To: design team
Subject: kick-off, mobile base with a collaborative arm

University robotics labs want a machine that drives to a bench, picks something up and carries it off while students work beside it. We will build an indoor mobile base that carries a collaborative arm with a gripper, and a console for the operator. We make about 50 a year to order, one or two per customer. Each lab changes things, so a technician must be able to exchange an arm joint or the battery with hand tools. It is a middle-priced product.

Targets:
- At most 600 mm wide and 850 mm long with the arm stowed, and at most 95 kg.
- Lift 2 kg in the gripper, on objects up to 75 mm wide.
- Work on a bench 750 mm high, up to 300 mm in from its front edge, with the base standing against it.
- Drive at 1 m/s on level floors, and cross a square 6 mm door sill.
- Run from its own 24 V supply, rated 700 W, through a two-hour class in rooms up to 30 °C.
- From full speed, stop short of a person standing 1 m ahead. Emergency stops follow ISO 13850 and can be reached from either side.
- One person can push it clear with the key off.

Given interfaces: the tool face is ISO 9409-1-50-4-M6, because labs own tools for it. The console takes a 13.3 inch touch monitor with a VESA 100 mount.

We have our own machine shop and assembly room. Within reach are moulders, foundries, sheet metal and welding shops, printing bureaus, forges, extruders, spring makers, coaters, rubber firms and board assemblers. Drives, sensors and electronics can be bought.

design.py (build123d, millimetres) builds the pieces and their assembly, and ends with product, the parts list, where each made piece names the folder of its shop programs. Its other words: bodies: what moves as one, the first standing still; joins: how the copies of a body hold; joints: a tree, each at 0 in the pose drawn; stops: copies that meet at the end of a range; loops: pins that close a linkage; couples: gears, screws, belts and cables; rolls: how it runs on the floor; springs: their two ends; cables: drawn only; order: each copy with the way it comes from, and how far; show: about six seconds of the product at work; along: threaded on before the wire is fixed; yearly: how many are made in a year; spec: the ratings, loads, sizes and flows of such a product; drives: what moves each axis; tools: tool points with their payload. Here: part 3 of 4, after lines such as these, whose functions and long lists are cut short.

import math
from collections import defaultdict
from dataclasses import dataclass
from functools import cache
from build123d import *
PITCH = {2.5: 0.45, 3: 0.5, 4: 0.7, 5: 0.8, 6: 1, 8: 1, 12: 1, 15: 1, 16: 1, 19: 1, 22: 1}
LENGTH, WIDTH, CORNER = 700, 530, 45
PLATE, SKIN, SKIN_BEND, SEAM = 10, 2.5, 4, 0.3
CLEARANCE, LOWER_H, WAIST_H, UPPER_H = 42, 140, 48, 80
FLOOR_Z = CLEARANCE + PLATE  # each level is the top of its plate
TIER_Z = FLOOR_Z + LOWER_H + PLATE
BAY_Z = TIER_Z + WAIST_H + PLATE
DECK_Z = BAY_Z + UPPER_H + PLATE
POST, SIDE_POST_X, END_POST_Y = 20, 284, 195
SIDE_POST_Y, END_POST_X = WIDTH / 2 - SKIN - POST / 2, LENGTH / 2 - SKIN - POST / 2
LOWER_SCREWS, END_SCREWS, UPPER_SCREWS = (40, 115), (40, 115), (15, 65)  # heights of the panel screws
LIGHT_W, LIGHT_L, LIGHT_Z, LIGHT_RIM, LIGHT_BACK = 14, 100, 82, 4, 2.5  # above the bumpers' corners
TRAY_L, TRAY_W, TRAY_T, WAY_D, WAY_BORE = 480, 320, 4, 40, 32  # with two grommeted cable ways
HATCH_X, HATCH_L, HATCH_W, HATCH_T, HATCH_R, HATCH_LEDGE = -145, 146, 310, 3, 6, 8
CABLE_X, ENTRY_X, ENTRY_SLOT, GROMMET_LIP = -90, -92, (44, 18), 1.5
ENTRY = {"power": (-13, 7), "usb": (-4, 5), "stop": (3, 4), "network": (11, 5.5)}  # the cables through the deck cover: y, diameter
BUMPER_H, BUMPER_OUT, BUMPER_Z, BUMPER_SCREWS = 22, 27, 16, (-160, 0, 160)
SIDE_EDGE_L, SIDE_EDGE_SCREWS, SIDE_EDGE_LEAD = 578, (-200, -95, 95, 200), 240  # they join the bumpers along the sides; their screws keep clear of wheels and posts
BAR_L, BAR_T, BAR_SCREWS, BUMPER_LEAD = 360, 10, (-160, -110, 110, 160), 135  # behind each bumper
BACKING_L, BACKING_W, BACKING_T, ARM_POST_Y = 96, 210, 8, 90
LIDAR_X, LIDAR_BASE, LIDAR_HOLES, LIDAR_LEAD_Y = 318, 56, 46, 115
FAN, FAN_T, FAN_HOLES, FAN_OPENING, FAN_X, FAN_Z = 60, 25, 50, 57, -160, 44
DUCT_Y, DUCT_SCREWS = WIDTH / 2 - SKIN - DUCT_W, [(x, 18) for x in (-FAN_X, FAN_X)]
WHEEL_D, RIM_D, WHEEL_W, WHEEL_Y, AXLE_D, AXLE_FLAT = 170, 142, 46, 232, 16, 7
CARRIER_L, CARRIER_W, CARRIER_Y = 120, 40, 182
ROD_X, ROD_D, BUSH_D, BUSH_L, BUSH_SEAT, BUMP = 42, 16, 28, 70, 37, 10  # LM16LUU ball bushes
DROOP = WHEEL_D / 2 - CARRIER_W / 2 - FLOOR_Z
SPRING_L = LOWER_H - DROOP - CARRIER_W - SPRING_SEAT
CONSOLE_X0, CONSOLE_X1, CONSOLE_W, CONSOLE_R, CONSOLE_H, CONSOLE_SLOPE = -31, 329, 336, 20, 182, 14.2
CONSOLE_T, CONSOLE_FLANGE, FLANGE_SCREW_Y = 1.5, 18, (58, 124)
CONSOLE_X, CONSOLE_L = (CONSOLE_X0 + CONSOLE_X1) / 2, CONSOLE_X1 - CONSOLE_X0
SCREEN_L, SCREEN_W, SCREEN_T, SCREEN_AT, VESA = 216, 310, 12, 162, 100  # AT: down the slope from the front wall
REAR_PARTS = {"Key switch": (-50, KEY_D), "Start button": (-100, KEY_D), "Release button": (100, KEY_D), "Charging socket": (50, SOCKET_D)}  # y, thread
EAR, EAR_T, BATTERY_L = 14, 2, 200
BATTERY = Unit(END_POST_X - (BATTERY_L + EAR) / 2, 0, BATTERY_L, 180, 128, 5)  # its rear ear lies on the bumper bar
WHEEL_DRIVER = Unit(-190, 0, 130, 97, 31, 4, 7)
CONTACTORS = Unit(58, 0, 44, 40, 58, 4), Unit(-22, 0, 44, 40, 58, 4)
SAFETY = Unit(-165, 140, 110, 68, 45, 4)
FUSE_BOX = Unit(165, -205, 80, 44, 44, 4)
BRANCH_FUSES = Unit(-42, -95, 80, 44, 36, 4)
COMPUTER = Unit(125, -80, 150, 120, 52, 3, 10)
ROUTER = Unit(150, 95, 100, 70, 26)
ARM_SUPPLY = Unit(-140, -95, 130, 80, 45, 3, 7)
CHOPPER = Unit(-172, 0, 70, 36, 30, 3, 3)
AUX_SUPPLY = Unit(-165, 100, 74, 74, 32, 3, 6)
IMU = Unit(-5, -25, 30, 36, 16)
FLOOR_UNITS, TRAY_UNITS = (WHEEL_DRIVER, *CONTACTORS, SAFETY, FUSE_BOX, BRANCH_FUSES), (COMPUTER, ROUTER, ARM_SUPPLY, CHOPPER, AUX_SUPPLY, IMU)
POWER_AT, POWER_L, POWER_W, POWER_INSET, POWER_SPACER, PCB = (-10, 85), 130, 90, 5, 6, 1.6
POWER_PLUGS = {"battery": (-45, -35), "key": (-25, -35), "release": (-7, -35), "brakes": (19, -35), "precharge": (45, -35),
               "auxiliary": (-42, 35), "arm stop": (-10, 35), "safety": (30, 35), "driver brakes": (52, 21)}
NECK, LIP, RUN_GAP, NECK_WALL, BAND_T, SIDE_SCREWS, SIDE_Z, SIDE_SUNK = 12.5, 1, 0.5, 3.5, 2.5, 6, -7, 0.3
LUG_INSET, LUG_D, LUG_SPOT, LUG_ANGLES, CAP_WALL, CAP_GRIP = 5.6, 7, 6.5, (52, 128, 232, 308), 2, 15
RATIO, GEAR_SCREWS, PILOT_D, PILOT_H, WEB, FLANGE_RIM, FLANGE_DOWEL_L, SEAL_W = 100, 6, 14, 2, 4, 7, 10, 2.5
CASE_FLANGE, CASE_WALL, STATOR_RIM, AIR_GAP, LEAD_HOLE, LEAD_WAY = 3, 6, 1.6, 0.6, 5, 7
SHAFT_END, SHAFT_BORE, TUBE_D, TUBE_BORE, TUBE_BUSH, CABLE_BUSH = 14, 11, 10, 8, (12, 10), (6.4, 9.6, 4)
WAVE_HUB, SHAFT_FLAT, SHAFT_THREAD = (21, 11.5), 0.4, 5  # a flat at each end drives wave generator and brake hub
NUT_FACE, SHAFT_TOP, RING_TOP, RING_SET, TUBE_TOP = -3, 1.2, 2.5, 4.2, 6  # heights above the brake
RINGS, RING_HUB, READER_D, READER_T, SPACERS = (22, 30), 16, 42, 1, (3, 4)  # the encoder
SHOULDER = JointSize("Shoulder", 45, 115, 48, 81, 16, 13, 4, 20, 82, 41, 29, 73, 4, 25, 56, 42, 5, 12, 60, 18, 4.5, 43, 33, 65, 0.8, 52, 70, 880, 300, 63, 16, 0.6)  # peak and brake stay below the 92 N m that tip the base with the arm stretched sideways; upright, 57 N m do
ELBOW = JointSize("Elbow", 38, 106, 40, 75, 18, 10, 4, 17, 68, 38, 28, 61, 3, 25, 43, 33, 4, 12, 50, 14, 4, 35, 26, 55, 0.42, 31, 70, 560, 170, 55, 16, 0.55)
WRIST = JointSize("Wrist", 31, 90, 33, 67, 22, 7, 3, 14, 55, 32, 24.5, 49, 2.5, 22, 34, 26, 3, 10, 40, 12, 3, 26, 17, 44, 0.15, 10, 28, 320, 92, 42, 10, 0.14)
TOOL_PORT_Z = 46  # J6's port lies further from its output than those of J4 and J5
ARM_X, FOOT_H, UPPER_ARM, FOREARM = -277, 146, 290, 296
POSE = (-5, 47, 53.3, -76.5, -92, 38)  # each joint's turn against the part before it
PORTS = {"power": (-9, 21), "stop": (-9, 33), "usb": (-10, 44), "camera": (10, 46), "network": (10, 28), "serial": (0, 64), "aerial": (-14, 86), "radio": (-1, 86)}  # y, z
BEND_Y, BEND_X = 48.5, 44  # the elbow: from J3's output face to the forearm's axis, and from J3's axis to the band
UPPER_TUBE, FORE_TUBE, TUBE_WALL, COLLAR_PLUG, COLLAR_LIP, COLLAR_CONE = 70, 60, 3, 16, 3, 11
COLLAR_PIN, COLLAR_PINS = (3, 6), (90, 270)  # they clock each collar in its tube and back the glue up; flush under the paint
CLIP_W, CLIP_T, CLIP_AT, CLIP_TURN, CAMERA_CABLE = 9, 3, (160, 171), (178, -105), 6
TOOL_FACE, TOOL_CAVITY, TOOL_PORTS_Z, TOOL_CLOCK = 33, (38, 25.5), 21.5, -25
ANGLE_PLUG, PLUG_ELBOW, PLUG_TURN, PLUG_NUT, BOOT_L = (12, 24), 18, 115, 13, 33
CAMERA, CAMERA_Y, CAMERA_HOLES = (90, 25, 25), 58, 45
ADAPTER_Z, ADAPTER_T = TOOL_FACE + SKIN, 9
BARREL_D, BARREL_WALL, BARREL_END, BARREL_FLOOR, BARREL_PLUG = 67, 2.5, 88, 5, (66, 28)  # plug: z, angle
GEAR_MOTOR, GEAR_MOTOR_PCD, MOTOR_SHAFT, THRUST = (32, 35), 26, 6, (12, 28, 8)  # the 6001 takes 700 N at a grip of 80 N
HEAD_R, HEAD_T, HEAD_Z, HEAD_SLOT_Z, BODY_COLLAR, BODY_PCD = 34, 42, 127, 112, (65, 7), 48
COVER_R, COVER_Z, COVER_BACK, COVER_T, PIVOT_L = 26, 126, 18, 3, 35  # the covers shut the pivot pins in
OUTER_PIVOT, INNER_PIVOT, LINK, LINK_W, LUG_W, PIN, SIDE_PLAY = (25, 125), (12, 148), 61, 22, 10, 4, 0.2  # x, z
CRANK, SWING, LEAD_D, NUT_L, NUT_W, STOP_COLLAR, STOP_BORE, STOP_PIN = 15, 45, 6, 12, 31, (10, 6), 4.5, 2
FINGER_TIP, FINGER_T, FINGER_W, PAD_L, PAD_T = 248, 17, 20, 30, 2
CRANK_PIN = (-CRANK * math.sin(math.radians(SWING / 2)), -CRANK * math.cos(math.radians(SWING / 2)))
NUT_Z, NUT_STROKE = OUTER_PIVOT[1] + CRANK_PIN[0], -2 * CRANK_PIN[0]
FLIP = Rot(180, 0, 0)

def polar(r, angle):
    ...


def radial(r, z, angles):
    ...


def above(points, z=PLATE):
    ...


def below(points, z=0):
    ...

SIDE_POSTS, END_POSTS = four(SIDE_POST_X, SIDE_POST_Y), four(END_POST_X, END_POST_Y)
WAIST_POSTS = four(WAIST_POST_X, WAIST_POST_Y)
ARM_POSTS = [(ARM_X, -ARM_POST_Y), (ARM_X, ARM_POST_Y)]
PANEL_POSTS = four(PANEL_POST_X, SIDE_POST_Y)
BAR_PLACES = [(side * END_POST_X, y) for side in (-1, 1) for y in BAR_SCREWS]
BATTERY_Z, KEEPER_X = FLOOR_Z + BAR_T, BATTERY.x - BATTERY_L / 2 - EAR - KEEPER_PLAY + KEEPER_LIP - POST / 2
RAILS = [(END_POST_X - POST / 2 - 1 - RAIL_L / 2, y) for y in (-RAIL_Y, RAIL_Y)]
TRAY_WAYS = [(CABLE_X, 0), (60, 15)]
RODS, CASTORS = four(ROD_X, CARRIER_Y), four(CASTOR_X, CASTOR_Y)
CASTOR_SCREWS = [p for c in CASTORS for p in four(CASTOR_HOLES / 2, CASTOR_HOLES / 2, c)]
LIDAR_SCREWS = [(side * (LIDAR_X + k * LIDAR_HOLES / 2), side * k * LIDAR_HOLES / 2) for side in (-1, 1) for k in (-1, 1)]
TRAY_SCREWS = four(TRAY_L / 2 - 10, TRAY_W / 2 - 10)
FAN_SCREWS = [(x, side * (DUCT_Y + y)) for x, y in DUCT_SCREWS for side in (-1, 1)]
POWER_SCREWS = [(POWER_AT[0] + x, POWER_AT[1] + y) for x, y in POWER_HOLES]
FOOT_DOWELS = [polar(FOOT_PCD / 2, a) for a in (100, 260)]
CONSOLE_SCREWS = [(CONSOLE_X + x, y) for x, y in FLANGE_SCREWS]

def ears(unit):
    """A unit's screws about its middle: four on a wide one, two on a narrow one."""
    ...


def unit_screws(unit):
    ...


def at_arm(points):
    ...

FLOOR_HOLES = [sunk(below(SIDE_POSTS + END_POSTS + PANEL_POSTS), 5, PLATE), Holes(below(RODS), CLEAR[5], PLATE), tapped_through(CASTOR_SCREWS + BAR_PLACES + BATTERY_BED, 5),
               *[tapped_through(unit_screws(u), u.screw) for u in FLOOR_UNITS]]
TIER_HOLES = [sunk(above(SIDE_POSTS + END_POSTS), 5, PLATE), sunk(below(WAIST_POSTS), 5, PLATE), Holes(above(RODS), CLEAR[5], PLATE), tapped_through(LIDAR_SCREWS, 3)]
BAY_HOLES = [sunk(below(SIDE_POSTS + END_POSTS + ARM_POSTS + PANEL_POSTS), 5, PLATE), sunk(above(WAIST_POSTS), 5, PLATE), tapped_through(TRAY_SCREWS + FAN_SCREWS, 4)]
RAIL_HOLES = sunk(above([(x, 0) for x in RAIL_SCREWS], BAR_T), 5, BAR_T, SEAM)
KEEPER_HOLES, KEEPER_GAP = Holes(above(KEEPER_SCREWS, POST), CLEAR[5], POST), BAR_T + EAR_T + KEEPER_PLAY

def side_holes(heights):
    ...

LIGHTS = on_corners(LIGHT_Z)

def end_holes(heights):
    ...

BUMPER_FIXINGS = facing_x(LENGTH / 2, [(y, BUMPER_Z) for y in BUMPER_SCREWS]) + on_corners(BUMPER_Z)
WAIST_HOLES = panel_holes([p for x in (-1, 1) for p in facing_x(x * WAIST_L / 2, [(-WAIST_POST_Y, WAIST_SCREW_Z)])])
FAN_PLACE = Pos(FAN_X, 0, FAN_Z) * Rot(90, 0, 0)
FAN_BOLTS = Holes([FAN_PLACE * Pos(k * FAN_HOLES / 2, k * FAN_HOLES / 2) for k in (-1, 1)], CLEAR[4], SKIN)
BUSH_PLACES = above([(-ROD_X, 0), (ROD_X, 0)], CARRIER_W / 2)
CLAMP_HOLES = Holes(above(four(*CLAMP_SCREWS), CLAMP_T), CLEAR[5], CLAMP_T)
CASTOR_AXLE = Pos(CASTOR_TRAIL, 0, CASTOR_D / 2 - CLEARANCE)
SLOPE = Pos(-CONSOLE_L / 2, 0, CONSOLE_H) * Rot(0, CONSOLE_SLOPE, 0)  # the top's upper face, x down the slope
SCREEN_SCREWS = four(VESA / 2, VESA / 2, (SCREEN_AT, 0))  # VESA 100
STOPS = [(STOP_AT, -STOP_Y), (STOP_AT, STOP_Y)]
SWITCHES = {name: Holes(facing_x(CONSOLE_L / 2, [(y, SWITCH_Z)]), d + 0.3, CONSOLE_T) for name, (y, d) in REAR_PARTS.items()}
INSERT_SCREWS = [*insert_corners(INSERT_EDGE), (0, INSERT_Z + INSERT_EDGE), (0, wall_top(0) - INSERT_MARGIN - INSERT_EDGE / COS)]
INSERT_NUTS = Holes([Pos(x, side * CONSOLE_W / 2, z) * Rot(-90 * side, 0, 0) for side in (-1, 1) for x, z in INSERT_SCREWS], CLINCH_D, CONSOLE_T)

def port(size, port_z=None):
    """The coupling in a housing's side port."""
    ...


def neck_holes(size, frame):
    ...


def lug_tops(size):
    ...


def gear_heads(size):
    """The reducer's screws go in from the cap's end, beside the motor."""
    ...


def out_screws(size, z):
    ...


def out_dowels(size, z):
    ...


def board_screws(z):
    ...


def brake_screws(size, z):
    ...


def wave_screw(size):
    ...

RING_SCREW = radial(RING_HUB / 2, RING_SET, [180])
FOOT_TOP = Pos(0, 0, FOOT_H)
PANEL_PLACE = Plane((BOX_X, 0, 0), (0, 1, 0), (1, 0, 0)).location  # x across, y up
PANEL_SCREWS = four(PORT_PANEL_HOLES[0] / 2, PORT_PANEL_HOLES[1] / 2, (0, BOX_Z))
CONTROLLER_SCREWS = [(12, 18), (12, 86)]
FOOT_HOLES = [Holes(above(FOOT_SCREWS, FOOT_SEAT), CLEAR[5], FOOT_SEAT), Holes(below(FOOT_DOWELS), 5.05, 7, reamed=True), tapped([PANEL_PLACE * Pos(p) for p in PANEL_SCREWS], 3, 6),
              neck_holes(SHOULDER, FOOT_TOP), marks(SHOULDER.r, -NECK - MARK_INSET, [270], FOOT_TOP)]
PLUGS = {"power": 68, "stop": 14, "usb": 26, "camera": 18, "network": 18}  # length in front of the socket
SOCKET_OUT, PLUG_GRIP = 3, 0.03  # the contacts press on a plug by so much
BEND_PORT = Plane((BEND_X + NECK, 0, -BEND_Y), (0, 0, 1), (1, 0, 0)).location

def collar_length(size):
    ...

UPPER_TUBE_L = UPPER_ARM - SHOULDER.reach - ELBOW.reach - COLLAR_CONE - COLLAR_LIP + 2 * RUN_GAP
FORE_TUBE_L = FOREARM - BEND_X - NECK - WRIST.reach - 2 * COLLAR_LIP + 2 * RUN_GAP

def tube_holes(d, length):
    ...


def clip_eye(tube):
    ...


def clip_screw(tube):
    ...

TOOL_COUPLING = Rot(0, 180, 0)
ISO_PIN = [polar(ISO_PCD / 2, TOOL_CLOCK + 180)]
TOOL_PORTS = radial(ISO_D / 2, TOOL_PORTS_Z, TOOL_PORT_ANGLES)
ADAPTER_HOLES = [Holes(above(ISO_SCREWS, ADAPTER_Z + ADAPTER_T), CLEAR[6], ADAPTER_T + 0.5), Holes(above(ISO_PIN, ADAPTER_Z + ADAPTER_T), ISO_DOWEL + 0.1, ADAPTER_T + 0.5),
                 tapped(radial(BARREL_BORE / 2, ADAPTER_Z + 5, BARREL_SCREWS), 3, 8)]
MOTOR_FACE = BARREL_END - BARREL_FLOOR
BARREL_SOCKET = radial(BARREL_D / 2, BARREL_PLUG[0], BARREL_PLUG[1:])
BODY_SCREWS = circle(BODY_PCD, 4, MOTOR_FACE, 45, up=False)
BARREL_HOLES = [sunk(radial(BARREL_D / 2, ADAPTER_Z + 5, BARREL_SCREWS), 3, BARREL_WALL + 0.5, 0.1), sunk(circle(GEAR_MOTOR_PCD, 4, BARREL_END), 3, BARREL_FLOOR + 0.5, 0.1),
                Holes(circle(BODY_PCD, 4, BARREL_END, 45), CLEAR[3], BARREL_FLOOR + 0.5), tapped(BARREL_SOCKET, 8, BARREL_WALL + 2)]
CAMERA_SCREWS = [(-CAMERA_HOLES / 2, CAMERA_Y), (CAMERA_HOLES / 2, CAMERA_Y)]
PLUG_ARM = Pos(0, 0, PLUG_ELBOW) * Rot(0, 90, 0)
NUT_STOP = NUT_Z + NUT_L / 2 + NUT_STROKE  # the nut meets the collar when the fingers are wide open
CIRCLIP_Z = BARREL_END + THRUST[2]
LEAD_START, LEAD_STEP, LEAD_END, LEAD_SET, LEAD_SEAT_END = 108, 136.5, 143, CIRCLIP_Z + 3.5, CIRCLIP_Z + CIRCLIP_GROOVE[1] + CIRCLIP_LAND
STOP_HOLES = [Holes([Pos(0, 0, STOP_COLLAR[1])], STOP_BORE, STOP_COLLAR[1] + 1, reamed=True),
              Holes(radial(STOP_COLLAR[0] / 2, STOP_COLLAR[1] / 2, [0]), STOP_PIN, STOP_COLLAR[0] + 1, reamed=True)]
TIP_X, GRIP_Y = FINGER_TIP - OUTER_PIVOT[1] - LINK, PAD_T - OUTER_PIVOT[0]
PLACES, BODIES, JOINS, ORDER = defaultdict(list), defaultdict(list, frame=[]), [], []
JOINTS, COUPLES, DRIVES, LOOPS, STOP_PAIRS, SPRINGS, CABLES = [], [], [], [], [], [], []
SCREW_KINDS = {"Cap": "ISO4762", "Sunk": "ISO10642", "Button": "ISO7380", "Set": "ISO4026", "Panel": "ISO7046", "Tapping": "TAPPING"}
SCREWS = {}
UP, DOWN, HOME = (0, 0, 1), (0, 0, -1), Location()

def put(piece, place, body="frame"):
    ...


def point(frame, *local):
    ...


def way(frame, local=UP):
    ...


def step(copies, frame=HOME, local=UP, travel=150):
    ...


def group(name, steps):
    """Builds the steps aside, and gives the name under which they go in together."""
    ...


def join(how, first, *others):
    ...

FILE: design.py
def screws(kind, d, length, places, frame=HOME, body="frame", below_face=0):
    """Puts a screw at each place, and gives one step for each direction. Screws in the joints, gripper, wheels and frame get thread locker."""
    SCREWS[name := f"{kind} screw M{d:g}x{length:g}"] = (SCREW_KINDS[kind], d, length)
    rows = defaultdict(list)
    for place in places:
        rows[tuple(round(v, 4) + 0 for v in way(frame * place))].append(put(name, frame * place * Pos(0, 0, -below_face), body))
    return [{"put": copies, "from": list(direction), "travel": length + max(8, -2 * below_face)} for direction, copies in rows.items()]


def hinge(name, on, moves, frame, local=UP, **more):
    JOINTS.append({"name": name, "type": "hinge", "on": on, "moves": moves, "at": point(frame), "axis": way(frame, local), **more})


def level(top):
    return Pos(0, 0, top - PLATE)


def corner_posts(piece, z):
    """Each post's tapped face looks at its panel."""
    return ([put(piece, Pos(x, y, z) * Rot(0, 0, math.copysign(90, y))) for x, y in SIDE_POSTS] + [put(piece, Pos(x, y, z) * Rot(0, 0, 180 * (x < 0))) for x, y in END_POSTS])


def fit_units(names, units, z, length):
    for name, unit in zip(names, units):
        ORDER.append(step(put(name, Pos(unit.x, unit.y, z))))
        ORDER.extend(screws("Cap", unit.screw, length, above(unit_screws(unit), z + EAR_T)))


# ---------------------------------------------------------------- lower tier
ORDER.append({"put": [put("Floor plate", level(FLOOR_Z))]})
CASTOR_SWIVEL = (-90, 0, 90, 0)
for k, ((x, y), swivel) in enumerate(zip(CASTORS, CASTOR_SWIVEL), 1):
    top = Pos(x, y, CLEARANCE)
    axle = top * Rot(0, 0, swivel) * CASTOR_AXLE * Rot(90, 0, 0)
    ORDER.append(step([put("Castor plate", top), put("Castor fork", top * Rot(0, 0, swivel), f"castor {k} fork"), put("Castor wheels", axle, f"castor {k} wheels")], local=DOWN, travel=60))
    hinge(f"castor {k} swivel", "frame", f"castor {k} fork", top)
    hinge(f"castor {k} roll", f"castor {k} fork", f"castor {k} wheels", axle)
ORDER += screws("Cap", 5, 12, below(CASTOR_SCREWS, CLEARANCE - 3))
ORDER.append(step(corner_posts("Lower post", FLOOR_Z) + [put("Panel post", p) for p in above(PANEL_POSTS, FLOOR_Z)]))
ORDER += [step([put("Bumper bar", Pos(x, 0, FLOOR_Z)) for x in (-END_POST_X, END_POST_X)]), *screws("Cap", 5, 16, above(BAR_PLACES, FLOOR_Z + BAR_T))]

for side, turn in (("left", 180), ("right", 0)):
    about, carrier, wheel = Rot(0, 0, turn), f"{side} carrier", f"{side} wheel"
    block, hub = about * Pos(0, CARRIER_Y, WHEEL_D / 2), about * Pos(0, WHEEL_Y, WHEEL_D / 2) * Rot(-90, 0, 0) * Rot(0, 0, 180)
    holder = put("Wheel carrier", block, carrier)
    seats = [block * p for p in BUSH_PLACES]
    bushes = [put("Guide bush", seat * Pos(0, 0, -BUSH_SEAT), carrier) for seat in seats]
    motor = [put("Hub motor stator", hub, carrier), put("Hub motor rotor", hub, wheel), put("Tyre", hub, wheel)]
    join("glue", holder, *bushes)  # retaining compound: a press would pinch the balls
    clamp = block * Pos(0, 0, AXLE_FLAT)
    ORDER.append(step(group(f"{side} drive", [step(holder), step(bushes, travel=50), step(motor, hub, travel=60), step(put("Axle clamp", clamp, carrier), travel=30),
                                              *screws("Cap", 5, 20, CLAMP_HOLES.places, clamp, carrier)])))
    springs = [put("Spring", seat, carrier) for seat in seats]
    rods = [put("Guide rod", about * Pos(x, CARRIER_Y, FLOOR_Z)) for x in (-ROD_X, ROD_X)]
    bump_stops = [put("Spring seat", seat * Pos(0, 0, SPRING_L)) for seat in seats]
    ORDER += [step(rods), step(springs), step(bump_stops)]
    SPRINGS += [{"copy": spring, "from": [carrier, point(seat)], "to": ["frame", point(seat, 0, 0, SPRING_L)]} for spring, seat in zip(springs, seats)]
    JOINTS.append({"name": f"{side} suspension", "type": "slide", "on": "frame", "moves": carrier, "at": point(block), "axis": list(UP), "range": [-DROOP, BUMP], "holds_by": "load"})
    STOP_PAIRS += [{"joint": f"{side} suspension", "at": -DROOP, "between": [holder, "Floor plate-1"]}, {"joint": f"{side} suspension", "at": BUMP, "between": [bushes[0], bump_stops[0]]}]
    JOINTS.append({"name": wheel, "type": "hinge", "on": carrier, "moves": wheel, "at": point(hub), "axis": [0, -1, 0]})
    DRIVES.append({"joint": wheel, "by": motor[:2], "rated": 8, "peak": 20, "speed": 750, "brake": True})  # 1.1 m/s
ORDER += [*screws("Sunk", 5, 16, FLOOR_HOLES[0].places, level(FLOOR_Z)), *screws("Cap", 5, 16, FLOOR_HOLES[1].places, level(FLOOR_Z))]

for rail in above(RAILS, FLOOR_Z):
    ORDER += [step(put("Battery rail", rail)), *screws("Sunk", 5, 16, RAIL_HOLES.places, rail, below_face=SEAM)]
KEEPER, PACK = Pos(KEEPER_X, 0, FLOOR_Z), Pos(BATTERY.x, 0, BATTERY_Z)
ORDER += [step(put("Battery keeper", KEEPER)), *screws("Cap", 5, 30, KEEPER_HOLES.places, KEEPER), step(put("Battery", PACK), local=(1, 0, 0), travel=250),
          *screws("Cap", BATTERY.screw, 10, above([p for p in ears(BATTERY) if p[0] > 0], EAR_T), PACK)]
fit_units(("Wheel driver", "Contactor", "Contactor", "Safety controller", "Fuse box", "Branch fuse box"), FLOOR_UNITS, FLOOR_Z, 10)

# ---------------------------------------------------------------- waist, upper tier and deck
ORDER.append(step(group("tier top", [step(put("Tier top", level(TIER_Z))), step([put("Waist post", Pos(x, y, TIER_Z) * Rot(0, 0, 180 * (x < 0))) for x, y in WAIST_POSTS]),
                                     *screws("Sunk", 5, 16, TIER_HOLES[1].places, level(TIER_Z))])))
ORDER += [*screws("Sunk", 5, 16, TIER_HOLES[0].places, level(TIER_Z)), *screws("Cap", 5, 16, TIER_HOLES[2].places, level(TIER_Z))]
for turn in (0, 180):
    half = Pos(0, 0, TIER_Z) * Rot(0, 0, turn)
    ORDER += [step(put("Waist half", half)), *screws("Panel", 4, 10, WAIST_HOLES.places, half)]
ORDER += [step([put("Lidar", Pos(x, 0, TIER_Z)) for x in (-LIDAR_X, LIDAR_X)]), *screws("Cap", 3, 10, above(LIDAR_SCREWS, TIER_Z + 4))]
ORDER.append(step(group("upper floor", [step(put("Upper floor", level(BAY_Z))), step(corner_posts("Upper post", BAY_Z) + [put("Arm post", p) for p in above(ARM_POSTS, BAY_Z)]),
                                        step([put("Panel post", p) for p in above(PANEL_POSTS, BAY_Z)]), *screws("Sunk", 5, 16, BAY_HOLES[0].places, level(BAY_Z))])))
ORDER += screws("Sunk", 5, 16, BAY_HOLES[1].places, level(BAY_Z))
TRAY_Z = BAY_Z + TRAY_T
tray = group("tray", [step(put("Tray", Pos(0, 0, BAY_Z))), {"put": [put("Tray grommet", p) for p in above(TRAY_WAYS, BAY_Z)], "in_place": "opened"}])
ORDER += [step(tray), *screws("Button", 4, 10, above(TRAY_SCREWS, TRAY_Z))]
fit_units(("Computer", "Router", "Arm supply", "Brake chopper", "Auxiliary supply", "Inertial unit"), TRAY_UNITS, TRAY_Z, 6)
POWER_Z = TRAY_Z + POWER_SPACER
ORDER += [step([put("Board spacer", p) for p in above(POWER_SCREWS, TRAY_Z)]), step(put("Power board", Pos(*POWER_AT, POWER_Z))), *screws("Cap", 3, 12, above(POWER_SCREWS, POWER_Z + PCB))]
for turn in (0, 180):  # the fan by the computer blows in and the other out: 19 m3/h cross the bay, and take 90 W away with a rise of 14 K
    bracket = Rot(0, 0, turn) * Pos(0, DUCT_Y, BAY_Z)
    fan = group(f"fan {turn}", [step(put("Fan bracket", bracket)), step(put("Fan", bracket * FAN_PLACE)), *screws("Cap", 4, 35, FAN_BOLTS.places, bracket, below_face=-FAN_T),
                                step([put("Lock nut", bracket * p * Pos(0, 0, -SKIN) * FLIP) for p in FAN_BOLTS.places], bracket * FAN_PLACE, DOWN, 15)])
    ORDER += [step(fan), *screws("Button", 4, 8, above([p for p in FAN_SCREWS if p[1] > 0], BAY_Z + SKIN), Rot(0, 0, turn))]
deck_cover = group("deck cover", [step(put("Deck cover", Pos(HATCH_X, 0, DECK_Z - HATCH_T))), {"put": [put("Cable grommet", Pos(ENTRY_X, 0, DECK_Z - HATCH_T))], "in_place": "opened"}])
ORDER += [step(put("Backing plate", Pos(ARM_X, 0, DECK_Z - PLATE - BACKING_T))), step(put("Deck", level(DECK_Z))), *screws("Sunk", 5, 16, above(SIDE_POSTS + END_POSTS, DECK_Z)),
          *screws("Sunk", 5, 25, above(ARM_POSTS, DECK_Z)), step(deck_cover)]
join("rests", "Deck cover-1", "Deck-1")

# ---------------------------------------------------------------- covers
for turn, end in ((0, "rear"), (180, "front")):
    lower, upper = Pos(0, 0, FLOOR_Z) * Rot(0, 0, turn), Pos(0, 0, BAY_Z) * Rot(0, 0, turn)
    steps = [step(cover := put("Lower end", lower))]
    for light in LIGHTS:
        lens, lamp = put("Light lens", lower * light), put("Light strip", lower * light * Pos(0, 0, -SKIN - LIGHT_BACK))
        steps += [step(lens, lower * light, DOWN, 20), step(lamp, lower * light, DOWN, 20)]
        join("glue", lens, cover, lamp)
    steps += [step(put("Bumper", lower * Pos(0, 0, BUMPER_Z)), lower, (1, 0, 0), 70), *screws("Button", 4, 8, [p * Pos(0, 0, -SKIN) * FLIP for p in BUMPER_FIXINGS], lower)]
    ORDER += [step(group(f"{end} cover", steps), lower, (1, 0, 0), 80), *screws("Panel", 4, 10, end_holes(END_SCREWS).places, lower)]
    ORDER += [step(put("Upper end", upper), upper, (1, 0, 0), 80), *screws("Panel", 4, 10, end_holes(UPPER_SCREWS).places, upper)]
    for piece, z, heights in (("Lower side", FLOOR_Z, LOWER_SCREWS), ("Upper side", BAY_Z, UPPER_SCREWS)):
        panel = Rot(0, 0, turn) * Pos(0, SKIN - WIDTH / 2, z) * Rot(90, 0, 0)
        part = put(piece, panel)
        if piece == "Lower side":
            part = group(f"side panel {turn}", [step(part), step(put("Side edge", panel * Pos(0, BUMPER_Z, SKIN)), panel, travel=30),
                                                *screws("Button", 4, 8, below([(x, BUMPER_Z) for x in SIDE_EDGE_SCREWS]), panel)])
        ORDER += [step(part, panel, travel=30), *screws("Panel", 4, 10, side_holes(heights).places, panel)]

# ---------------------------------------------------------------- console
CONSOLE = Pos(CONSOLE_X, 0, DECK_Z)
TOP = CONSOLE * SLOPE
join("weld", put("Console wall", CONSOLE), put("Console flange", CONSOLE), put("Console top", TOP))  # TIG, ground flush
steps = [step("Console wall-1")]
for row in (INSERT_NUTS.places[:len(INSERT_SCREWS)], INSERT_NUTS.places[len(INSERT_SCREWS):]):
    steps.append(step(nuts := [put("Clinch nut", CONSOLE * p * Pos(0, 0, -CONSOLE_T) * FLIP) for p in row], row[0], DOWN, 10))
    join("press", "Console wall-1", *nuts)
steps += [step("Console flange-1", local=DOWN, travel=30), step("Console top-1", TOP, travel=30), step(put("Screen", TOP * Pos(SCREEN_AT, 0, 0)), TOP, travel=30),
         *screws("Button", 4, 6, below(SCREEN_SCREWS, -CONSOLE_T), TOP)]
for x, y in STOPS:
    steps += [step([put("Stop button body", TOP * Pos(x, y)), put("Stop button head", TOP * Pos(x, y))], TOP, travel=30), step(put("Stop button contacts", TOP * Pos(x, y, -CONSOLE_T)), TOP, DOWN, 20)]
REAR = {piece: CONSOLE * hole.places[0] for piece, hole in SWITCHES.items()}
for piece, place in REAR.items():
    steps += [step(put(piece, place), place, travel=40), step(put(f"Panel nut M{REAR_PARTS[piece][1]}", place * Pos(0, 0, -CONSOLE_T)), place, DOWN, 40)]
for side in (-1, 1):
    insert = CONSOLE * Pos(0, side * (CONSOLE_W + CONSOLE_T) / 2 + CONSOLE_T / 2, 0) * Rot(90, 0, 0)
    steps.append(step(put("Console insert", insert), local=(0, side, 0), travel=30))
steps += screws("Button", 3, 5, INSERT_NUTS.places, CONSOLE, below_face=-CONSOLE_T)
ORDER += [step(group("console", steps)), *[row | {"travel": CONSOLE_H + 10} for row in screws("Button", 4, 8, above(CONSOLE_SCREWS, DECK_Z + CONSOLE_T))]]  # down beside its wall

# ---------------------------------------------------------------- arm: the frames of each joint's housing and of its output
FOOT = Pos(ARM_X, 0, DECK_Z)
OUT1 = FOOT * FOOT_TOP
J1 = OUT1 * Rot(0, 0, 90 + POSE[0])
OUT2 = J1 * port(SHOULDER)
J2 = OUT2 * Rot(0, 0, POSE[1])
J3 = J2 * Pos(UPPER_ARM, 0, SHOULDER.port_z - ELBOW.port_z) * Rot(0, 0, 180)
OUT3 = J3 * Rot(0, 0, POSE[2])
J4 = OUT3 * Pos(FOREARM, 0, WRIST.port_z - BEND_Y) * FLIP * Rot(0, 0, 180)
OUT4 = J4 * Rot(0, 0, POSE[3])
J5 = OUT4 * port(WRIST).inverse()
OUT5 = J5 * Rot(0, 0, POSE[4])
J6 = OUT5 * port(WRIST, TOOL_PORT_Z).inverse()
OUT6 = J6 * Rot(0, 0, POSE[5])
TOOL = OUT6 * TOOL_COUPLING
CAPS = []


def build_joint(name, size, housing, frame, out, body, out_body, span, speed, housing_moves=False):
    """Places one joint, builds it on the bench and gives its group."""
    n, rotor, fixed = size.name, f"{name} rotor", lambda piece, z=0: put(piece, frame * Pos(0, 0, z), body)
    spun = lambda piece, z=0: put(piece, frame * Pos(0, 0, z), rotor)
    front, back = lambda copies, travel=110: step(copies, frame, DOWN, travel), lambda copies, travel=60: step(copies, frame, UP, travel)

    shaft, magnets = spun(f"{n} motor shaft"), spun(f"{n} rotor", size.stack_z)
    bearings = [[spun("Shaft bearing inner", z), fixed("Shaft bearing outer", z)] for z in (size.gear_l + 1, size.wall_z)]
    bush = spun("Tube bush", size.encoder_z + SHAFT_TOP - TUBE_BUSH[1])
    armature = group(f"{name} shaft", [back(shaft), back(magnets), front(bearings[0], 30), back(bearings[1]), back(bush, 20)])

    case, stack, plate_copy = fixed(f"{n} motor case"), fixed(f"{n} stator", size.stack_z), fixed(f"{n} bearing plate")
    windings = [fixed(f"{n} winding", z) for z in (size.stack_z - size.winding, size.stack_z + size.stack)]
    pin, wave = put("Case dowel", frame * Pos(size.gear_pcd / 2, 0, size.gear_l - 2.5), body), spun(f"{n} wave generator")
    motor = group(f"{name} motor", [front(case), front(pin, 20), front([stack, *windings], 50), front(armature, 70), front(plate_copy, 30), front(wave, 20),
                                    *screws("Set", 3, 4, wave_screw(size), frame, rotor, (WAVE_HUB[0] - SHAFT_END) / 2 + SHAFT_FLAT - 4)])

    flange, tube = put(f"{n} output flange", out, out_body), put(f"{n} cable tube", out, out_body)
    guard = put("Cable bush", out * Pos(0, 0, -RUN_GAP - WEB) * FLIP, out_body)
    dowels = [put(f"{n} flange dowel", out * p * FLIP, out_body) for p in out_dowels(size, -RUN_GAP - WEB)]
    output = group(f"{name} output", [back(flange), back(dowels, 20), back(tube, 20), front(guard, 20)])

    shell, flex = fixed(housing), put(f"{n} flexspline", out, out_body)
    reducer = [fixed(f"{n} circular spline"), fixed(f"{n} output bearing outer"), fixed(f"{n} output seal"), put(f"{n} output bearing inner", out, out_body), flex]
    brake = [fixed(f"{n} brake", size.brake_z), spun(f"{n} brake disc", size.brake_z), spun(f"{n} brake hub", size.brake_z)]
    encoder, reader_z = frame * Pos(0, 0, size.encoder_z), size.encoder_z + SPACERS[0]
    board = group(f"{name} board", [back(fixed("Driver board", size.board_z)), {"put": [fixed("Board grommet", size.board_z)], "in_place": "opened"}])
    steps = [back(shell), front(motor), front(fixed(f"{n} O-ring", size.gear_l - 0.57), 50), front(reducer, 50),
             *screws("Cap", size.gear_screw, size.gear_screw_l, gear_heads(size), frame, body),
             front(output, 120), *screws("Cap", size.out_screw, size.out_screw_l, out_screws(size, -RUN_GAP - WEB), out, out_body),
             back(brake), *screws("Cap", 2.5, size.brake_l + CASE_WALL, brake_screws(size, size.encoder_z), frame, body),
             back(spun("Motor encoder ring", size.encoder_z)), back(put("Output encoder ring", encoder, out_body)), *screws("Set", 2.5, 3, RING_SCREW, encoder, out_body),
             back([put("Reader spacer", frame * p, body) for p in board_screws(size.encoder_z)]), back(fixed("Encoder reader", reader_z)),
             back([put("Driver spacer", frame * p, body) for p in board_screws(reader_z + READER_T)]), back(board), *screws("Cap", 2.5, 14, board_screws(size.board_z + PCB), frame, body)]
    CAPS.extend([back(fixed(f"{n} cap")), *screws("Cap", 2.5, 20, lug_tops(size), frame, body, -CAP_GRIP)])

    join("press", shaft, bearings[0][0], bearings[1][0], bush)
    join("press", case, pin)
    join("press", flange, *dowels)
    join("glue", shaft, magnets)
    join("glue", case, stack)
    join("glue", tube, flange, guard)
    hinge(name, *((out_body, body) if housing_moves else (body, out_body)), frame, range=span)
    hinge(rotor, body, rotor, frame)
    COUPLES.append({"follows": rotor, "drive": name, "ratio": RATIO if housing_moves else -RATIO, "between": [wave, flex], "unit": True})
    DRIVES.append({"joint": name, "by": [stack, magnets], "rated": min(size.gear_nm, round(0.7 * RATIO * size.motor_nm)), "peak": size.peak_nm, "speed": speed, "brake": True})
    return group(name, steps)


def couple(size, frame, body):
    """The radial screws of one coupling, and the band over them."""
    steps = screws("Sunk", size.side_screw, 2 * size.side_screw + 2, neck_holes(size, HOME).places, frame, body, SIDE_SUNK)
    return [*steps, {"put": [put(f"{size.name} band", frame, body)], "in_place": "opened"}]


def build_link(name, tube_d, length, near, near_frame, far, far_frame, clip_z):
    """A tube with a collar bonded and pinned into each end, and the band that holds the camera's cable."""
    first, last = put(f"{near.name} collar", near_frame, name), put(f"{far.name} collar", far_frame, name)
    tube = put(f"{name.capitalize()} tube", tube_frame := near_frame * Pos(0, 0, collar_length(near) - RUN_GAP), name)
    pins = {put("Collar pin", tube_frame * p * Pos(0, 0, -COLLAR_PIN[1]), name): tube_frame * p for p in tube_holes(tube_d, length).places}
    clip = put(f"{name.capitalize()} cable band", clip_frame := near_frame * Pos(0, 0, clip_z), name)
    join("glue", tube, first, last)
    join("press", tube, *pins)
    join("clamp", clip, tube)
    return group(f"{name} tube", [step(tube), step(clip, near_frame, travel=150), *screws("Tapping", 2.9, 16, [clip_screw(tube_d)], clip_frame, name),
                                  step(first, near_frame, DOWN, 30), step(last, far_frame, DOWN, 30), *[step(pin, place, travel=15) for pin, place in pins.items()]])


PANEL = FOOT * PANEL_PLACE
dowels = [put("Foot dowel", p) for p in above(at_arm(FOOT_DOWELS), DECK_Z - PLATE)]
join("press", "Deck-1", *dowels)
panel = group("controller", [step(put("Port panel", PANEL)), step(put("Arm controller", PANEL), PANEL, DOWN, 20), *screws("Button", 3, 6, above(CONTROLLER_SCREWS, CONSOLE_T), PANEL)])
foot = group("foot", [step(put("Foot", FOOT)), step(panel, PANEL, travel=80), *screws("Button", 3, 6, above(PANEL_SCREWS, CONSOLE_T), PANEL)])
ORDER += [step(dowels, travel=30), step(foot, travel=30), *screws("Cap", 5, 30, FOOT_HOLES[0].places, FOOT)]
plugs = [put(f"{name.capitalize()} plug", PANEL) for name in PLUGS]
join("press", "Arm controller-1", *plugs)  # push fits that their latches and screw rings keep in
ORDER += [step(plug, PANEL, travel=15) for plug in plugs]

ORDER += [step(build_joint("J1", SHOULDER, "Shoulder housing", J1, OUT1, "shoulder", "frame", [-173, 183], 180, True), OUT1, travel=30), *couple(SHOULDER, OUT1, "frame")]
ORDER += [step(build_joint("J2", SHOULDER, "Shoulder housing", J2, OUT2, "upper arm", "shoulder", [-177, 83], 180, True), OUT2, travel=30), *couple(SHOULDER, OUT2, "shoulder")]
UPPER_NEAR, UPPER_FAR, FORE_NEAR, FORE_FAR = J2 * port(SHOULDER), J3 * port(ELBOW), OUT3 * BEND_PORT, J4 * port(WRIST)
ORDER += [step(build_link("upper arm", UPPER_TUBE, UPPER_TUBE_L, SHOULDER, UPPER_NEAR, ELBOW, UPPER_FAR, CLIP_AT[0] - SHOULDER.reach), UPPER_NEAR, travel=30), *couple(SHOULDER, UPPER_NEAR, "upper arm")]
ORDER += [step(build_joint("J3", ELBOW, "Elbow housing", J3, OUT3, "upper arm", "forearm", [-8, 262], 225), UPPER_FAR, DOWN, 30), *couple(ELBOW, UPPER_FAR, "upper arm")]
ORDER += [step(put("Elbow bend", OUT3, "forearm"), OUT3, DOWN, 30), *couple(ELBOW, OUT3, "forearm")]
ORDER += [step(build_link("forearm", FORE_TUBE, FORE_TUBE_L, WRIST, FORE_NEAR, WRIST, FORE_FAR, CLIP_AT[1] - BEND_X - NECK), FORE_NEAR, travel=30), *couple(WRIST, FORE_NEAR, "forearm")]
ORDER += [step(build_joint("J4", WRIST, "Wrist housing", J4, OUT4, "forearm", "wrist 1", [-190, 166], 225), FORE_FAR, DOWN, 30), *couple(WRIST, FORE_FAR, "forearm")]
ORDER += [step(build_joint("J5", WRIST, "Wrist housing", J5, OUT5, "wrist 1", "wrist 2", [-126, 130], 225), OUT4, DOWN, 30), *couple(WRIST, OUT4, "wrist 1")]
ORDER += [step(build_joint("J6", WRIST, "Tool housing", J6, OUT6, "wrist 2", "tool", [-398, 322], 225), OUT5, DOWN, 30), *couple(WRIST, OUT5, "wrist 2")]
ORDER += CAPS

# ---------------------------------------------------------------- tool flange, camera and gripper
steps = [step(put("Tool flange", TOOL, "tool")), *[step(put(piece, TOOL * p, "tool"), TOOL * p, travel=25) for piece, p in zip(("Tool socket", "Teach button", "Teach button"), TOOL_PORTS)],
         step(put("Tool dowel", TOOL * Pos(*ISO_PIN[0], TOOL_FACE - 7.5), "tool"), TOOL, travel=20)]
join("press", "Tool flange-1", "Tool dowel-1")
ORDER += [step(group("tool flange", steps), TOOL, travel=30), *couple(WRIST, OUT6, "tool")]
ORDER += [step(put("Camera plate", TOOL * Pos(0, 0, TOOL_FACE), "tool"), TOOL, travel=30), step(put("Gripper adapter", TOOL, "tool"), TOOL, travel=40), *screws("Cap", 6, 20, ADAPTER_HOLES[0].places, TOOL, "tool")]

MOTOR, COLLAR = TOOL * Pos(0, 0, MOTOR_FACE), TOOL * Pos(0, 0, NUT_STOP)
gear_motor = [put("Gear motor", MOTOR, "tool"), put("Gear motor shaft", MOTOR, "lead screw")]
thrust = [put("Thrust bearing inner", TOOL * Pos(0, 0, BARREL_END), "lead screw"), put("Thrust bearing outer", TOOL * Pos(0, 0, BARREL_END), "tool")]
lead = group("lead screw", [step(put("Lead screw", TOOL, "lead screw")), step(thrust, TOOL, travel=60),
                            {"put": [put("Thrust circlip", TOOL * Pos(0, 0, CIRCLIP_Z), "lead screw")], "in_place": "opened"}])
join("press", "Lead screw-1", thrust[0])
steps = [step(put("Gripper barrel", TOOL, "tool")), step(gear_motor, TOOL, DOWN, 80), *screws("Sunk", 3, 10, BARREL_HOLES[1].places, TOOL, "tool", 0.1), step(lead, TOOL, travel=30),
         *screws("Set", 3, 4, radial(MOTOR_SHAFT / 2 + 3.5, LEAD_SET, [0]), TOOL, "lead screw"), step(put("Gripper body", TOOL, "tool"), TOOL, travel=70),
         *screws("Tapping", 2.9, 13, BODY_SCREWS, TOOL, "tool"), step(put("Gripper socket", TOOL * BARREL_SOCKET[0], "tool"), TOOL * BARREL_SOCKET[0], travel=20),
         step(put("Lead nut", TOOL * Plane((0, 0, NUT_Z), (1, 0, 0), (0, -1, 0)).location, "nut"), TOOL, travel=60), step(put("Stop collar", COLLAR, "lead screw"), TOOL, travel=40),
         step(put("Stop pin", COLLAR * STOP_HOLES[1].places[0] * FLIP, "lead screw"), TOOL, (1, 0, 0), 50)]
join("press", "Stop pin-1", "Stop collar-1", "Lead screw-1")
GRIP_TURN = round(360 * NUT_STROKE / PITCH[LEAD_D])
hinge("grip", "tool", "lead screw", MOTOR, DOWN, range=[0, GRIP_TURN])
JOINTS.append({"name": "nut", "type": "slide", "on": "tool", "moves": "nut", "at": point(TOOL, 0, 0, NUT_Z), "axis": way(TOOL), "range": [0, round(NUT_STROKE, 2)]})
COUPLES.append({"follows": "nut", "drive": "grip", "ratio": PITCH[LEAD_D] / 360, "between": ["Lead nut-1", "Lead screw-1"]})
STOP_PAIRS += [{"joint": "grip", "at": 0, "between": ["Finger pad-1", "Finger pad-2"]}, {"joint": "nut", "at": round(NUT_STROKE, 2), "between": ["Lead nut-1", "Stop collar-1"]}]
DRIVES.append({"joint": "grip", "by": gear_motor, "rated": 0.45, "peak": 1.2, "speed": 1800})  # the driver grips with rated torque, 80 N; the screw locks itself
for side, name in ((1, "upper"), (-1, "lower")):
    flat = lambda x, z: TOOL * Plane((side * x, 0, z), (0, 0, 1), (0, side, 0)).location
    across = lambda frame, y: Pos(*frame.position) * Rot(*TOOL.orientation) * Pos(0, y, 0) * Rot(90, 0, 0)  # a pin that goes in from the side away from the camera
    outer, inner, finger = f"{name} outer link", f"{name} inner link", f"{name} finger"
    root, heel, knuckle = flat(*OUTER_PIVOT), flat(*INNER_PIVOT), flat(*OUTER_PIVOT) * Pos(LINK, 0)
    links = [put("Outer link", root, outer), put("Inner link", heel, inner)]
    blade, pad = put("Finger", knuckle, finger), put("Finger pad", knuckle * Pos(TIP_X - PAD_L / 2 - 1, GRIP_Y) * Rot(90, 0, 0), finger)
    crank_pin = put("Crank pin", across(root * Pos(*CRANK_PIN), LINK_W / 2), outer)
    pivots = [put("Pivot pin", across(frame, PIVOT_L / 2), "tool") for frame in (root, heel)]
    pins = [put("Finger pin", across(frame * Pos(LINK, 0), -LINK_W / 2), body) for frame, body in ((root, outer), (heel, inner))]
    join("press", links[0], crank_pin, pins[0])
    join("press", links[1], pins[1])
    join("press", "Gripper body-1", *pivots)  # light in the nylon; the covers keep them in
    join("glue", blade, pad)
    linkage = group(f"{name} linkage", [step(blade), step(pad, knuckle, (0, -1, 0), 20), step(links[0], root, (0, 1, 0), 40), step(links[1], root, (0, -1, 0), 40),
                                        step([crank_pin, *pins], TOOL, (0, -1, 0), 30)])
    steps += [step(linkage, TOOL, (side, 0, 0), 50), step(pivots, TOOL, (0, -1, 0), 50)]
    hinge(outer, "tool", outer, root, range=[0, SWING])
    hinge(inner, "tool", inner, heel, range=[0, SWING])
    hinge(finger, outer, finger, knuckle, range=[-SWING, 0])
    LOOPS += [{"between": [inner, finger], "at": point(heel, LINK, 0, 0), "axis": way(heel)},
              {"between": ["nut", outer], "type": "slot", "at": point(root, *CRANK_PIN, 0), "axis": way(root), "along": way(TOOL, (1, 0, 0))}]
for side in (-1, 1):
    steps.append(step(cover := put("Gripper cover", TOOL * Plane.XZ.offset(side * (HEAD_T - COVER_T) / 2 - COVER_T / 2).location, "tool"), TOOL, (0, -side, 0), 10))
    join("glue", "Gripper body-1", cover)
ORDER += [step(group("gripper", steps), TOOL, travel=30), *screws("Sunk", 3, 8, BARREL_HOLES[0].places, TOOL, "tool", 0.1)]
ORDER += [step(put("Camera", TOOL * Pos(0, CAMERA_Y, ADAPTER_Z), "tool"), TOOL, (0, 1, 0), 40), *screws("Button", 3, 6, below(CAMERA_SCREWS, TOOL_FACE), TOOL, "tool")]
TOOL_PLUG, GRIPPER_PLUG = TOOL * TOOL_PORTS[0] * Pos(0, 0, 2) * Rot(0, 0, PLUG_TURN), TOOL * BARREL_SOCKET[0] * Pos(0, 0, 9)
BOOT = TOOL_PLUG * PLUG_ARM * Pos(0, 0, PLUG_NUT)
ORDER += [step([put("Tool plug", TOOL_PLUG, "tool"), put("Tool plug boot", BOOT, "tool")], TOOL_PLUG, travel=15), step(put("Gripper plug", GRIPPER_PLUG, "tool"), GRIPPER_PLUG, travel=15)]
join("press", "Tool socket-1", "Tool plug-1")  # both are locked by their screw rings
join("press", "Gripper socket-1", "Gripper plug-1")

# ---------------------------------------------------------------- cables
# The battery's own protection bears 100 A. All peaks at once draw 72 A (wheels 30, arm 33, auxiliary rail 9), and 77 A from an empty battery.
# 24 V, 80 A, on single cores of 16 mm2: battery -> 80 A fuse -> two contactors in series -> branch fuse box. From there, each behind 40 A on 2 x 6 mm2:
#   wheel driver (2 x 15 A; hub motors with their encoders) and arm supply.
#   The first contactor closes without load, the power board charges the capacitors through 10 ohms, and then the second closes. Each core of that lead has a 2 A fuse in the branch fuse box.
# 24 V, 6 A: charging socket -> 7.5 A fuse -> the battery's charging port.
# 24 V, 9 A: battery -> 10 A fuse -> power board (key switch, relay) -> auxiliary supply and safety controller.
#   Through a 2 A fuse and the stop plug this rail also feeds the arm controller, the camera, and each joint's logic and encoder, which so stay on during a stop.
# Stops: both stop buttons and both bumpers, each with a side edge in series, reach the safety controller on two channels each. It has wheels and arm brake under power, the base at 1.6 m/s2, and after 0.8 s it takes
#   away the wheel driver's two torque enables and opens both contactors; all eight brakes fall. The start button restores them only if both mirror contacts show open and no bumper is pressed.
# Guarding: the safety controller reads both wheels' speed and direction from the driver's encoder outputs, chooses the lidars' fields by them, and reports to the computer over CAN.
#   A broken protective field stops the base by the driver's stop input and the arm by its guard input. It reaches 0.7 m ahead of the bumper at 1.1 m/s, and 0.1 m beyond all that the body sweeps when slow.
#   The base runs at more than 0.15 m/s only while the arm controller reports the arm stowed over the deck (two channels, through the stop plug), the warning fields show 1.5 m clear,
#   and it isn't turning on the spot; overspeed trips the stop. From 0.15 m/s it stops in 13 mm, inside the bumper's depth.
#   Turning on the spot, its corners keep to 0.15 m/s too.
#   With the arm out, the protective field reaches 1.2 m round J1, but for a bench that has been taught; the tool moves at 1 m/s at most, and the computer slows it to 0.25 m/s with anyone within 2 m.
# Wheel brakes, 24 V 0.4 A each: on the power board each is fed through one diode from its output of the wheel driver, and through another from the release button, so neither feeds the other.
#   The release button has its own 2 A fuse ahead of the key switch, and lifts both brakes while it is held, so that the robot can be pushed, also clear of what presses a bumper.
# Arm brakes: the elbow's holds twice its load, and the shoulder's a quarter more than its load, so that with the arm stretched level it slips before the base tips. Both slip under about 135 N at the stretched
#   arm's tip, so that it can be forced aside without power. The arm controller holds the shoulder's drive to 70 N m, read from the twist between its encoder rings.
# 12 V, 12 A, on during a stop: auxiliary supply -> computer, router, two fans, four light strips. The computer feeds screen and inertial unit, the router both lidars.
# 48 V, 10 A, 15 A for 5 s: arm supply -> arm controller -> board to board, J1 to J6. Braking energy goes back through the supply, or above 54 V into the brake chopper.
#   The harness is loose FEP cores, which take the joints' twist: two of 1 mm2, soldered in the boards and joined in each neck by 2 mm bullet contacts (15 A, plus and
#   minus of opposite sex), and two thin twisted pairs for 24 V and CAN. Contacts and plugs pass the 6.4 mm bushes one by one.
#   Each driver board runs its motor (5 A, 10 A peak) and its brake (24 V by pulses), reads both encoder rings, and keeps its count of whole turns in flash.
#   J6's board feeds the tool socket, and so the gripper's motor, through a 1 A fuse, and reads the teach buttons. Controller and gripper terminate the CAN bus.
# The camera has its own orange cable to the arm controller; a second joins the controller to the router.
def cable(d, *runs, finish="black rubber"):
    """Each run is a body, a frame and points in that frame."""
    spots = [(body, Vector(point(frame, *p))) for body, frame, *points in runs for p in points]
    near = lambda k: spots[min(max(k, 0), len(spots) - 1)][1]
    heading = lambda k: sum(((b - a).normalized() for a, b in ((near(k - 1), near(k)), (near(k), near(k + 1))) if (b - a).length), Vector()).normalized()
    CABLES.append({"d": d, "finish": finish, "through": [[body, [round(v, 2) for v in at], [round(v, 3) for v in heading(k)]] for k, (body, at) in enumerate(spots)]})


def wire(d, *points, finish="black rubber"):
    cable(d, ("frame", HOME, *points), finish=finish)


def terminal(unit, x=0):
    """From a unit's terminals to a point in front of them."""
    z, side = (FLOOR_Z if unit in FLOOR_UNITS else TRAY_Z if unit in TRAY_UNITS else BATTERY_Z) + unit.height / 2, -math.copysign(1, unit.y or 1)
    return [(unit.x + x, unit.y + side * (unit.width / 2 + out), z) for out in (6, 22)]


def from_above(unit, x):
    """From the top of a unit's terminals to a point over them."""
    x, y, z = terminal(unit, x)[0]
    return [(x, y, z + up) for up in (5, 30)]


def board_terminal(name):
    x, y = POWER_PLUGS[name]
    return [(POWER_AT[0] + x, POWER_AT[1] + y, POWER_Z + z) for z in (9, 30)]


def back(points):
    return points[::-1]


def riser(x, y):
    """Up from the lower tier through a hole in the tray."""
    return [(x, y, z) for z in (TIER_Z - 15, TRAY_Z + 15)]


def hatch(name):
    return [(ENTRY_X, ENTRY[name][0], DECK_Z + z) for z in (-20, -6, 3)]


def from_plug(name):
    return [tuple(point(PANEL, *PORTS[name], SOCKET_OUT + PLUGS[name] + out)) for out in (0, 10)]


def up_to_console(y):
    return [(CONSOLE_X - 30, y, DECK_Z - 18), (CONSOLE_X, y, DECK_Z + 20)]


ORANGE, POWER = "#e8872e plastic", "#b02020 plastic"
FIRST, SECOND = CONTACTORS
wire(8, *terminal(BATTERY, -46), *back(terminal(FUSE_BOX, 0)), finish=POWER)
wire(8, *terminal(BATTERY, -56), (140, -138, 134), (70, -100, 138), (8, -70, 134), *back(from_above(BRANCH_FUSES, 20)))  # the return
wire(5, *terminal(BATTERY, -36), *back(terminal(FUSE_BOX, 10)), finish=POWER)
wire(8, *terminal(FUSE_BOX, -20), (120, -132, 76), (78, -100, 78), *back(terminal(FIRST, 8)), finish=POWER)
wire(8, *terminal(FIRST, -8), (18, -68, 81), *back(terminal(SECOND, 8)), finish=POWER)
wire(8, terminal(SECOND, -6)[0], terminal(BRANCH_FUSES, 10)[0], finish=POWER)
wire(4, terminal(SECOND, 1)[0], terminal(BRANCH_FUSES, 20)[0], finish=POWER)  # from between the contactors to the precharge's fuse
wire(9, *from_above(BRANCH_FUSES, -18), (-92, -76, 132), (-125, -104, 104), (-152, -100, 73), *back(terminal(WHEEL_DRIVER, 25)), finish=POWER)
wire(9, *from_above(BRANCH_FUSES, -6), (-70, -36, 148), *riser(CABLE_X, -10), *back(terminal(ARM_SUPPLY, 10)), finish=POWER)
wire(5, terminal(ARM_SUPPLY, -30)[0], terminal(CHOPPER, 2)[0], finish=POWER)
wire(5, *terminal(FUSE_BOX, -10), (120, -135, 120), (40, -100, 160), *riser(54, 10), (20, 20, 310), *back(board_terminal("battery")), finish=POWER)
wire(3, *board_terminal("precharge"), *back(riser(60, 24)), (0, -40, 155), *back(from_above(BRANCH_FUSES, 8)))
for k, contactor in enumerate(CONTACTORS):  # coil and mirror contact
    wire(3, *terminal(SAFETY, 30 - 5 * k), (-100, 40, 135), (contactor.x - 25, -35, 130), *back(terminal(contactor, -12)))
wire(3, *terminal(SAFETY, -30), (-205, 45, 105), (-215, -50, 105), *back(terminal(WHEEL_DRIVER, -32)))  # stop, slow and both torque enables
wire(4, *terminal(SAFETY, -20), (-198, 45, 114), (-222, -50, 112), *back(terminal(WHEEL_DRIVER, -37)))  # both wheels' encoders
wire(3, *terminal(SAFETY, 5), (-120, 42, 150), *riser(CABLE_X - 2, 12), (-50, 8, 314), (45, 14, 310), *back(terminal(COMPUTER, -22)))  # CAN
wire(5, *terminal(SAFETY, 20), (-110, 40, 150), *riser(CABLE_X + 6, 11), (-55, 70, 322), *back(board_terminal("safety")))
wire(3, *board_terminal("driver brakes"), (10, 65, 322), (-45, 15, 312), *back(riser(CABLE_X + 10, -6)), (-130, -60, 135), *back(terminal(WHEEL_DRIVER, -15)))
wire(5, *board_terminal("auxiliary"), (-90, 60, 310), *back(terminal(AUX_SUPPLY, 15)), finish=POWER)
wire(5, *terminal(AUX_SUPPLY, -15), (-100, 25, 315), (30, 20, 322), *back(terminal(COMPUTER, -30)))
wire(3, *terminal(AUX_SUPPLY, -5), (-90, 30, 322), (70, 35, 320), *back(terminal(ROUTER, -20)))
wire(4, *terminal(COMPUTER, 20), *back(terminal(ROUTER)))
wire(3, *terminal(IMU), (50, 25, 295), *back(terminal(COMPUTER, -40)))
wire(3, *terminal(COMPUTER, -15), *back(riser(68, 12)), (-90, -60, 140), *back(terminal(WHEEL_DRIVER, 10)))  # CAN
wire(6, *terminal(COMPUTER, 5), (135, 20, 325), (CONSOLE_X - 15, 0, DECK_Z + 30), point(TOP, SCREEN_AT, 0, -25), point(TOP, SCREEN_AT, 0, 0))  # touch and 12 V
wire(5, *terminal(FUSE_BOX, 20), (160, -135, 150), (45, -110, 175), *riser(62, 3), *up_to_console(30), *[point(REAR["Charging socket"], 0, 0, z) for z in (-50, -14)], finish=POWER)
for plug, piece, y in (("key", "Key switch", -30), ("release", "Release button", 50)):
    wire(4, *board_terminal(plug), (60, y / 2 + 10, 328), *up_to_console(y), *[point(REAR[piece], 0, 0, z) for z in (-55, -25)])


def from_safety(x, y):
    """From the safety controller up to the console."""
    return [*terminal(SAFETY, x), (x - 125, 35, 150), *riser(CABLE_X + x / 2, 3), (-50, y / 4, 322), (60, y / 2, 330), *up_to_console(y)]


wire(4, *from_safety(0, -10), *[point(REAR["Start button"], 0, 0, z) for z in (-55, -25)])
for side, (x, y) in zip((-1, 1), STOPS):
    carrier, axle_end = "right carrier" if side > 0 else "left carrier", CARRIER_Y - CARRIER_W / 2
    wire(4, *from_safety(10 * side, 65 * side), (240, 0.8 * y, DECK_Z + 35), point(TOP, x, y, -CONSOLE_T - 40))
    in_axle = lambda x: [(x, side * (axle_end + deep), WHEEL_D / 2) for deep in (20, 0, -6)]
    cable(5.5, (carrier, HOME, *in_axle(-1.5), (-20, side * (axle_end - 38), WHEEL_D / 2 + 25)),
          ("frame", HOME, (-90, side * 60, 116), (-150, -85, 100), *back(terminal(WHEEL_DRIVER, -15 + 10 * side))))  # motor and encoder
    cable(2.5, (carrier, HOME, *in_axle(3), (18, side * (axle_end - 38), WHEEL_D / 2 + 25)),
          ("frame", HOME, (35, side * 70, 118), (48, 18 + side * 25, 150), *riser(50, 18 + 2 * side), (25, 32 + 2 * side, 316), *back(board_terminal("brakes"))))  # brake
    lead = [(side * x, side * BUMPER_LEAD, FLOOR_Z + BUMPER_Z) for x in (LENGTH / 2, END_POST_X - POST)]
    wire(3, *lead, (side * 260, side * 120, 120), (side * 60 - 120, 70, 140), *back(terminal(SAFETY, 10 * side - 15)))
    wire(3, *[(side * x, -side * BUMPER_LEAD, FLOOR_Z + BUMPER_Z) for x in (LENGTH / 2, END_POST_X - POST)],
         *[(side * SIDE_EDGE_LEAD, -side * y, FLOOR_Z + BUMPER_Z) for y in (WIDTH / 2 - 25, WIDTH / 2)])  # from each bumper to its side edge
    for d, x, rest in ((4, side * LIDAR_X - 2.5, [(60 + 25 * side, 80, 172), *riser(60 + 7 * side, 21), (70 + 7 * side, 23, 300), *back(terminal(ROUTER, 10 * side + 10))]),
                       (4.5, side * LIDAR_X + 2.5, [(side * 40 - 150, 70, 140), *back(terminal(SAFETY, 15 * side))])):  # network; field outputs and field choice
        wire(d, *[(x, y, TIER_Z + 12) for y in (26, LIDAR_LEAD_Y - 16)], *[(x, LIDAR_LEAD_Y, TIER_Z - z) for z in (3, 12)], *[(side * x, LIDAR_LEAD_Y, 172) for x in (295, 230)],
             *[(110, LIDAR_LEAD_Y, 172)] * (side > 0), *rest)
    wire(3, *[(side * (FAN_X + FAN / 2 + out), side * (DUCT_Y - 10), BAY_Z + FAN_Z) for out in (0, 15)], (side * -85, side * 165, 322), (-100, side * 20 + 20, 325), *back(terminal(AUX_SUPPLY, 4 * side + 4)))
for place in PLACES["Light strip"]:
    x, y, _ = point(place)
    wire(3, point(place, 33, 0, -2), point(place, 38, 0, -20), (0.5 * x, 0.5 * y, 184), (-40, 0.45 * y, 184), *riser(CABLE_X - 10, y / 50), (-125, 15, 310), *back(terminal(AUX_SUPPLY, -20)))
wire(ENTRY["power"][1], *terminal(ARM_SUPPLY, -10), (-120, -14, 305), *hatch("power"), (-72, -12, 377), (-66, -10, 392), (-82, -10, 399), (-110, -10, 390), *back(from_plug("power")))
wire(ENTRY["usb"][1], *terminal(COMPUTER, -5), (-50, -4, 315), *hatch("usb"), (-77, -4, 385), (-75, -6, 419), (-92, -8, 435), (-117, -10, 425), (-155, -10, 398), *back(from_plug("usb")))
wire(ENTRY["stop"][1], *board_terminal("arm stop"), (-60, 20, 315), *hatch("stop"), (-73, 3, 376), (-67, 3, 390), (-82, 3, 397), (-110, 3, 388), (-150, 2, 370), (-178, 2, 372), *back(from_plug("stop")))
wire(ENTRY["network"][1], *terminal(ROUTER, -10), (-45, 12, 318), *hatch("network"), (-104, 10, 366), (-131, 10, 374), (-166, 10, 379), *back(from_plug("network")), finish=ORANGE)


def through_eye(body, tube, turn):
    return body, PLACES[f"{body.capitalize()} cable band"][0], *[(*polar(clip_eye(tube), turn), z) for z in (-8, 8)]


cable(CAMERA_CABLE, ("frame", HOME, from_plug("camera")[0], (-180, 10, 408), (-120, 12, 442), (-87, 18, 474), (-77, 25, 510)), ("upper arm", HOME, (-92, 32, 543), (-122, 42, 570), (-150, 50, 603), (-166, 55, 632)),
      through_eye("upper arm", UPPER_TUBE, CLIP_TURN[0]), ("upper arm", HOME, (-126, 48, 682), (-85, 30, 695), (-34, 6, 702)),
      ("forearm", HOME, (0, -4, 716), (12, -6, 741), (-3, -8, 775), (-34, -8, 801), (-74, -6, 811), (-114, -2, 808), (-170, 2, 799)), through_eye("forearm", FORE_TUBE, CLIP_TURN[1]),
      ("forearm", HOME, (-268, 0, 812), (-308, -20, 817), (-344, -42, 810), (-374, -44, 793), (-403, -35, 761), (-425, -10, 717), (-430, 20, 676)),
      ("wrist 1", HOME, (-420, 45, 664), (-414, 75, 701), (-416, 115, 762)), ("tool", TOOL, (-80, CAMERA_Y, ADAPTER_Z + 10), (-CAMERA[0] / 2, CAMERA_Y, ADAPTER_Z + 12)), finish=ORANGE)
cable(4.5, ("tool", BOOT, (0, 0, BOOT_L), (0, 0, BOOT_L + 9)),
      ("tool", HOME, (-475, 70, 950), (-512, 74, 973), (-545, 80, 986), (-558, 95, 985), (-540, 108, 968), (-505, 102, 950), (-478, 97, 942)), ("tool", GRIPPER_PLUG, (0, 0, 22)))
cable(3, ("tool", TOOL * BARREL_SOCKET[0], (0, 0, -5), (0, 0, BARREL_D / -2 + GEAR_MOTOR[0] / 2)))
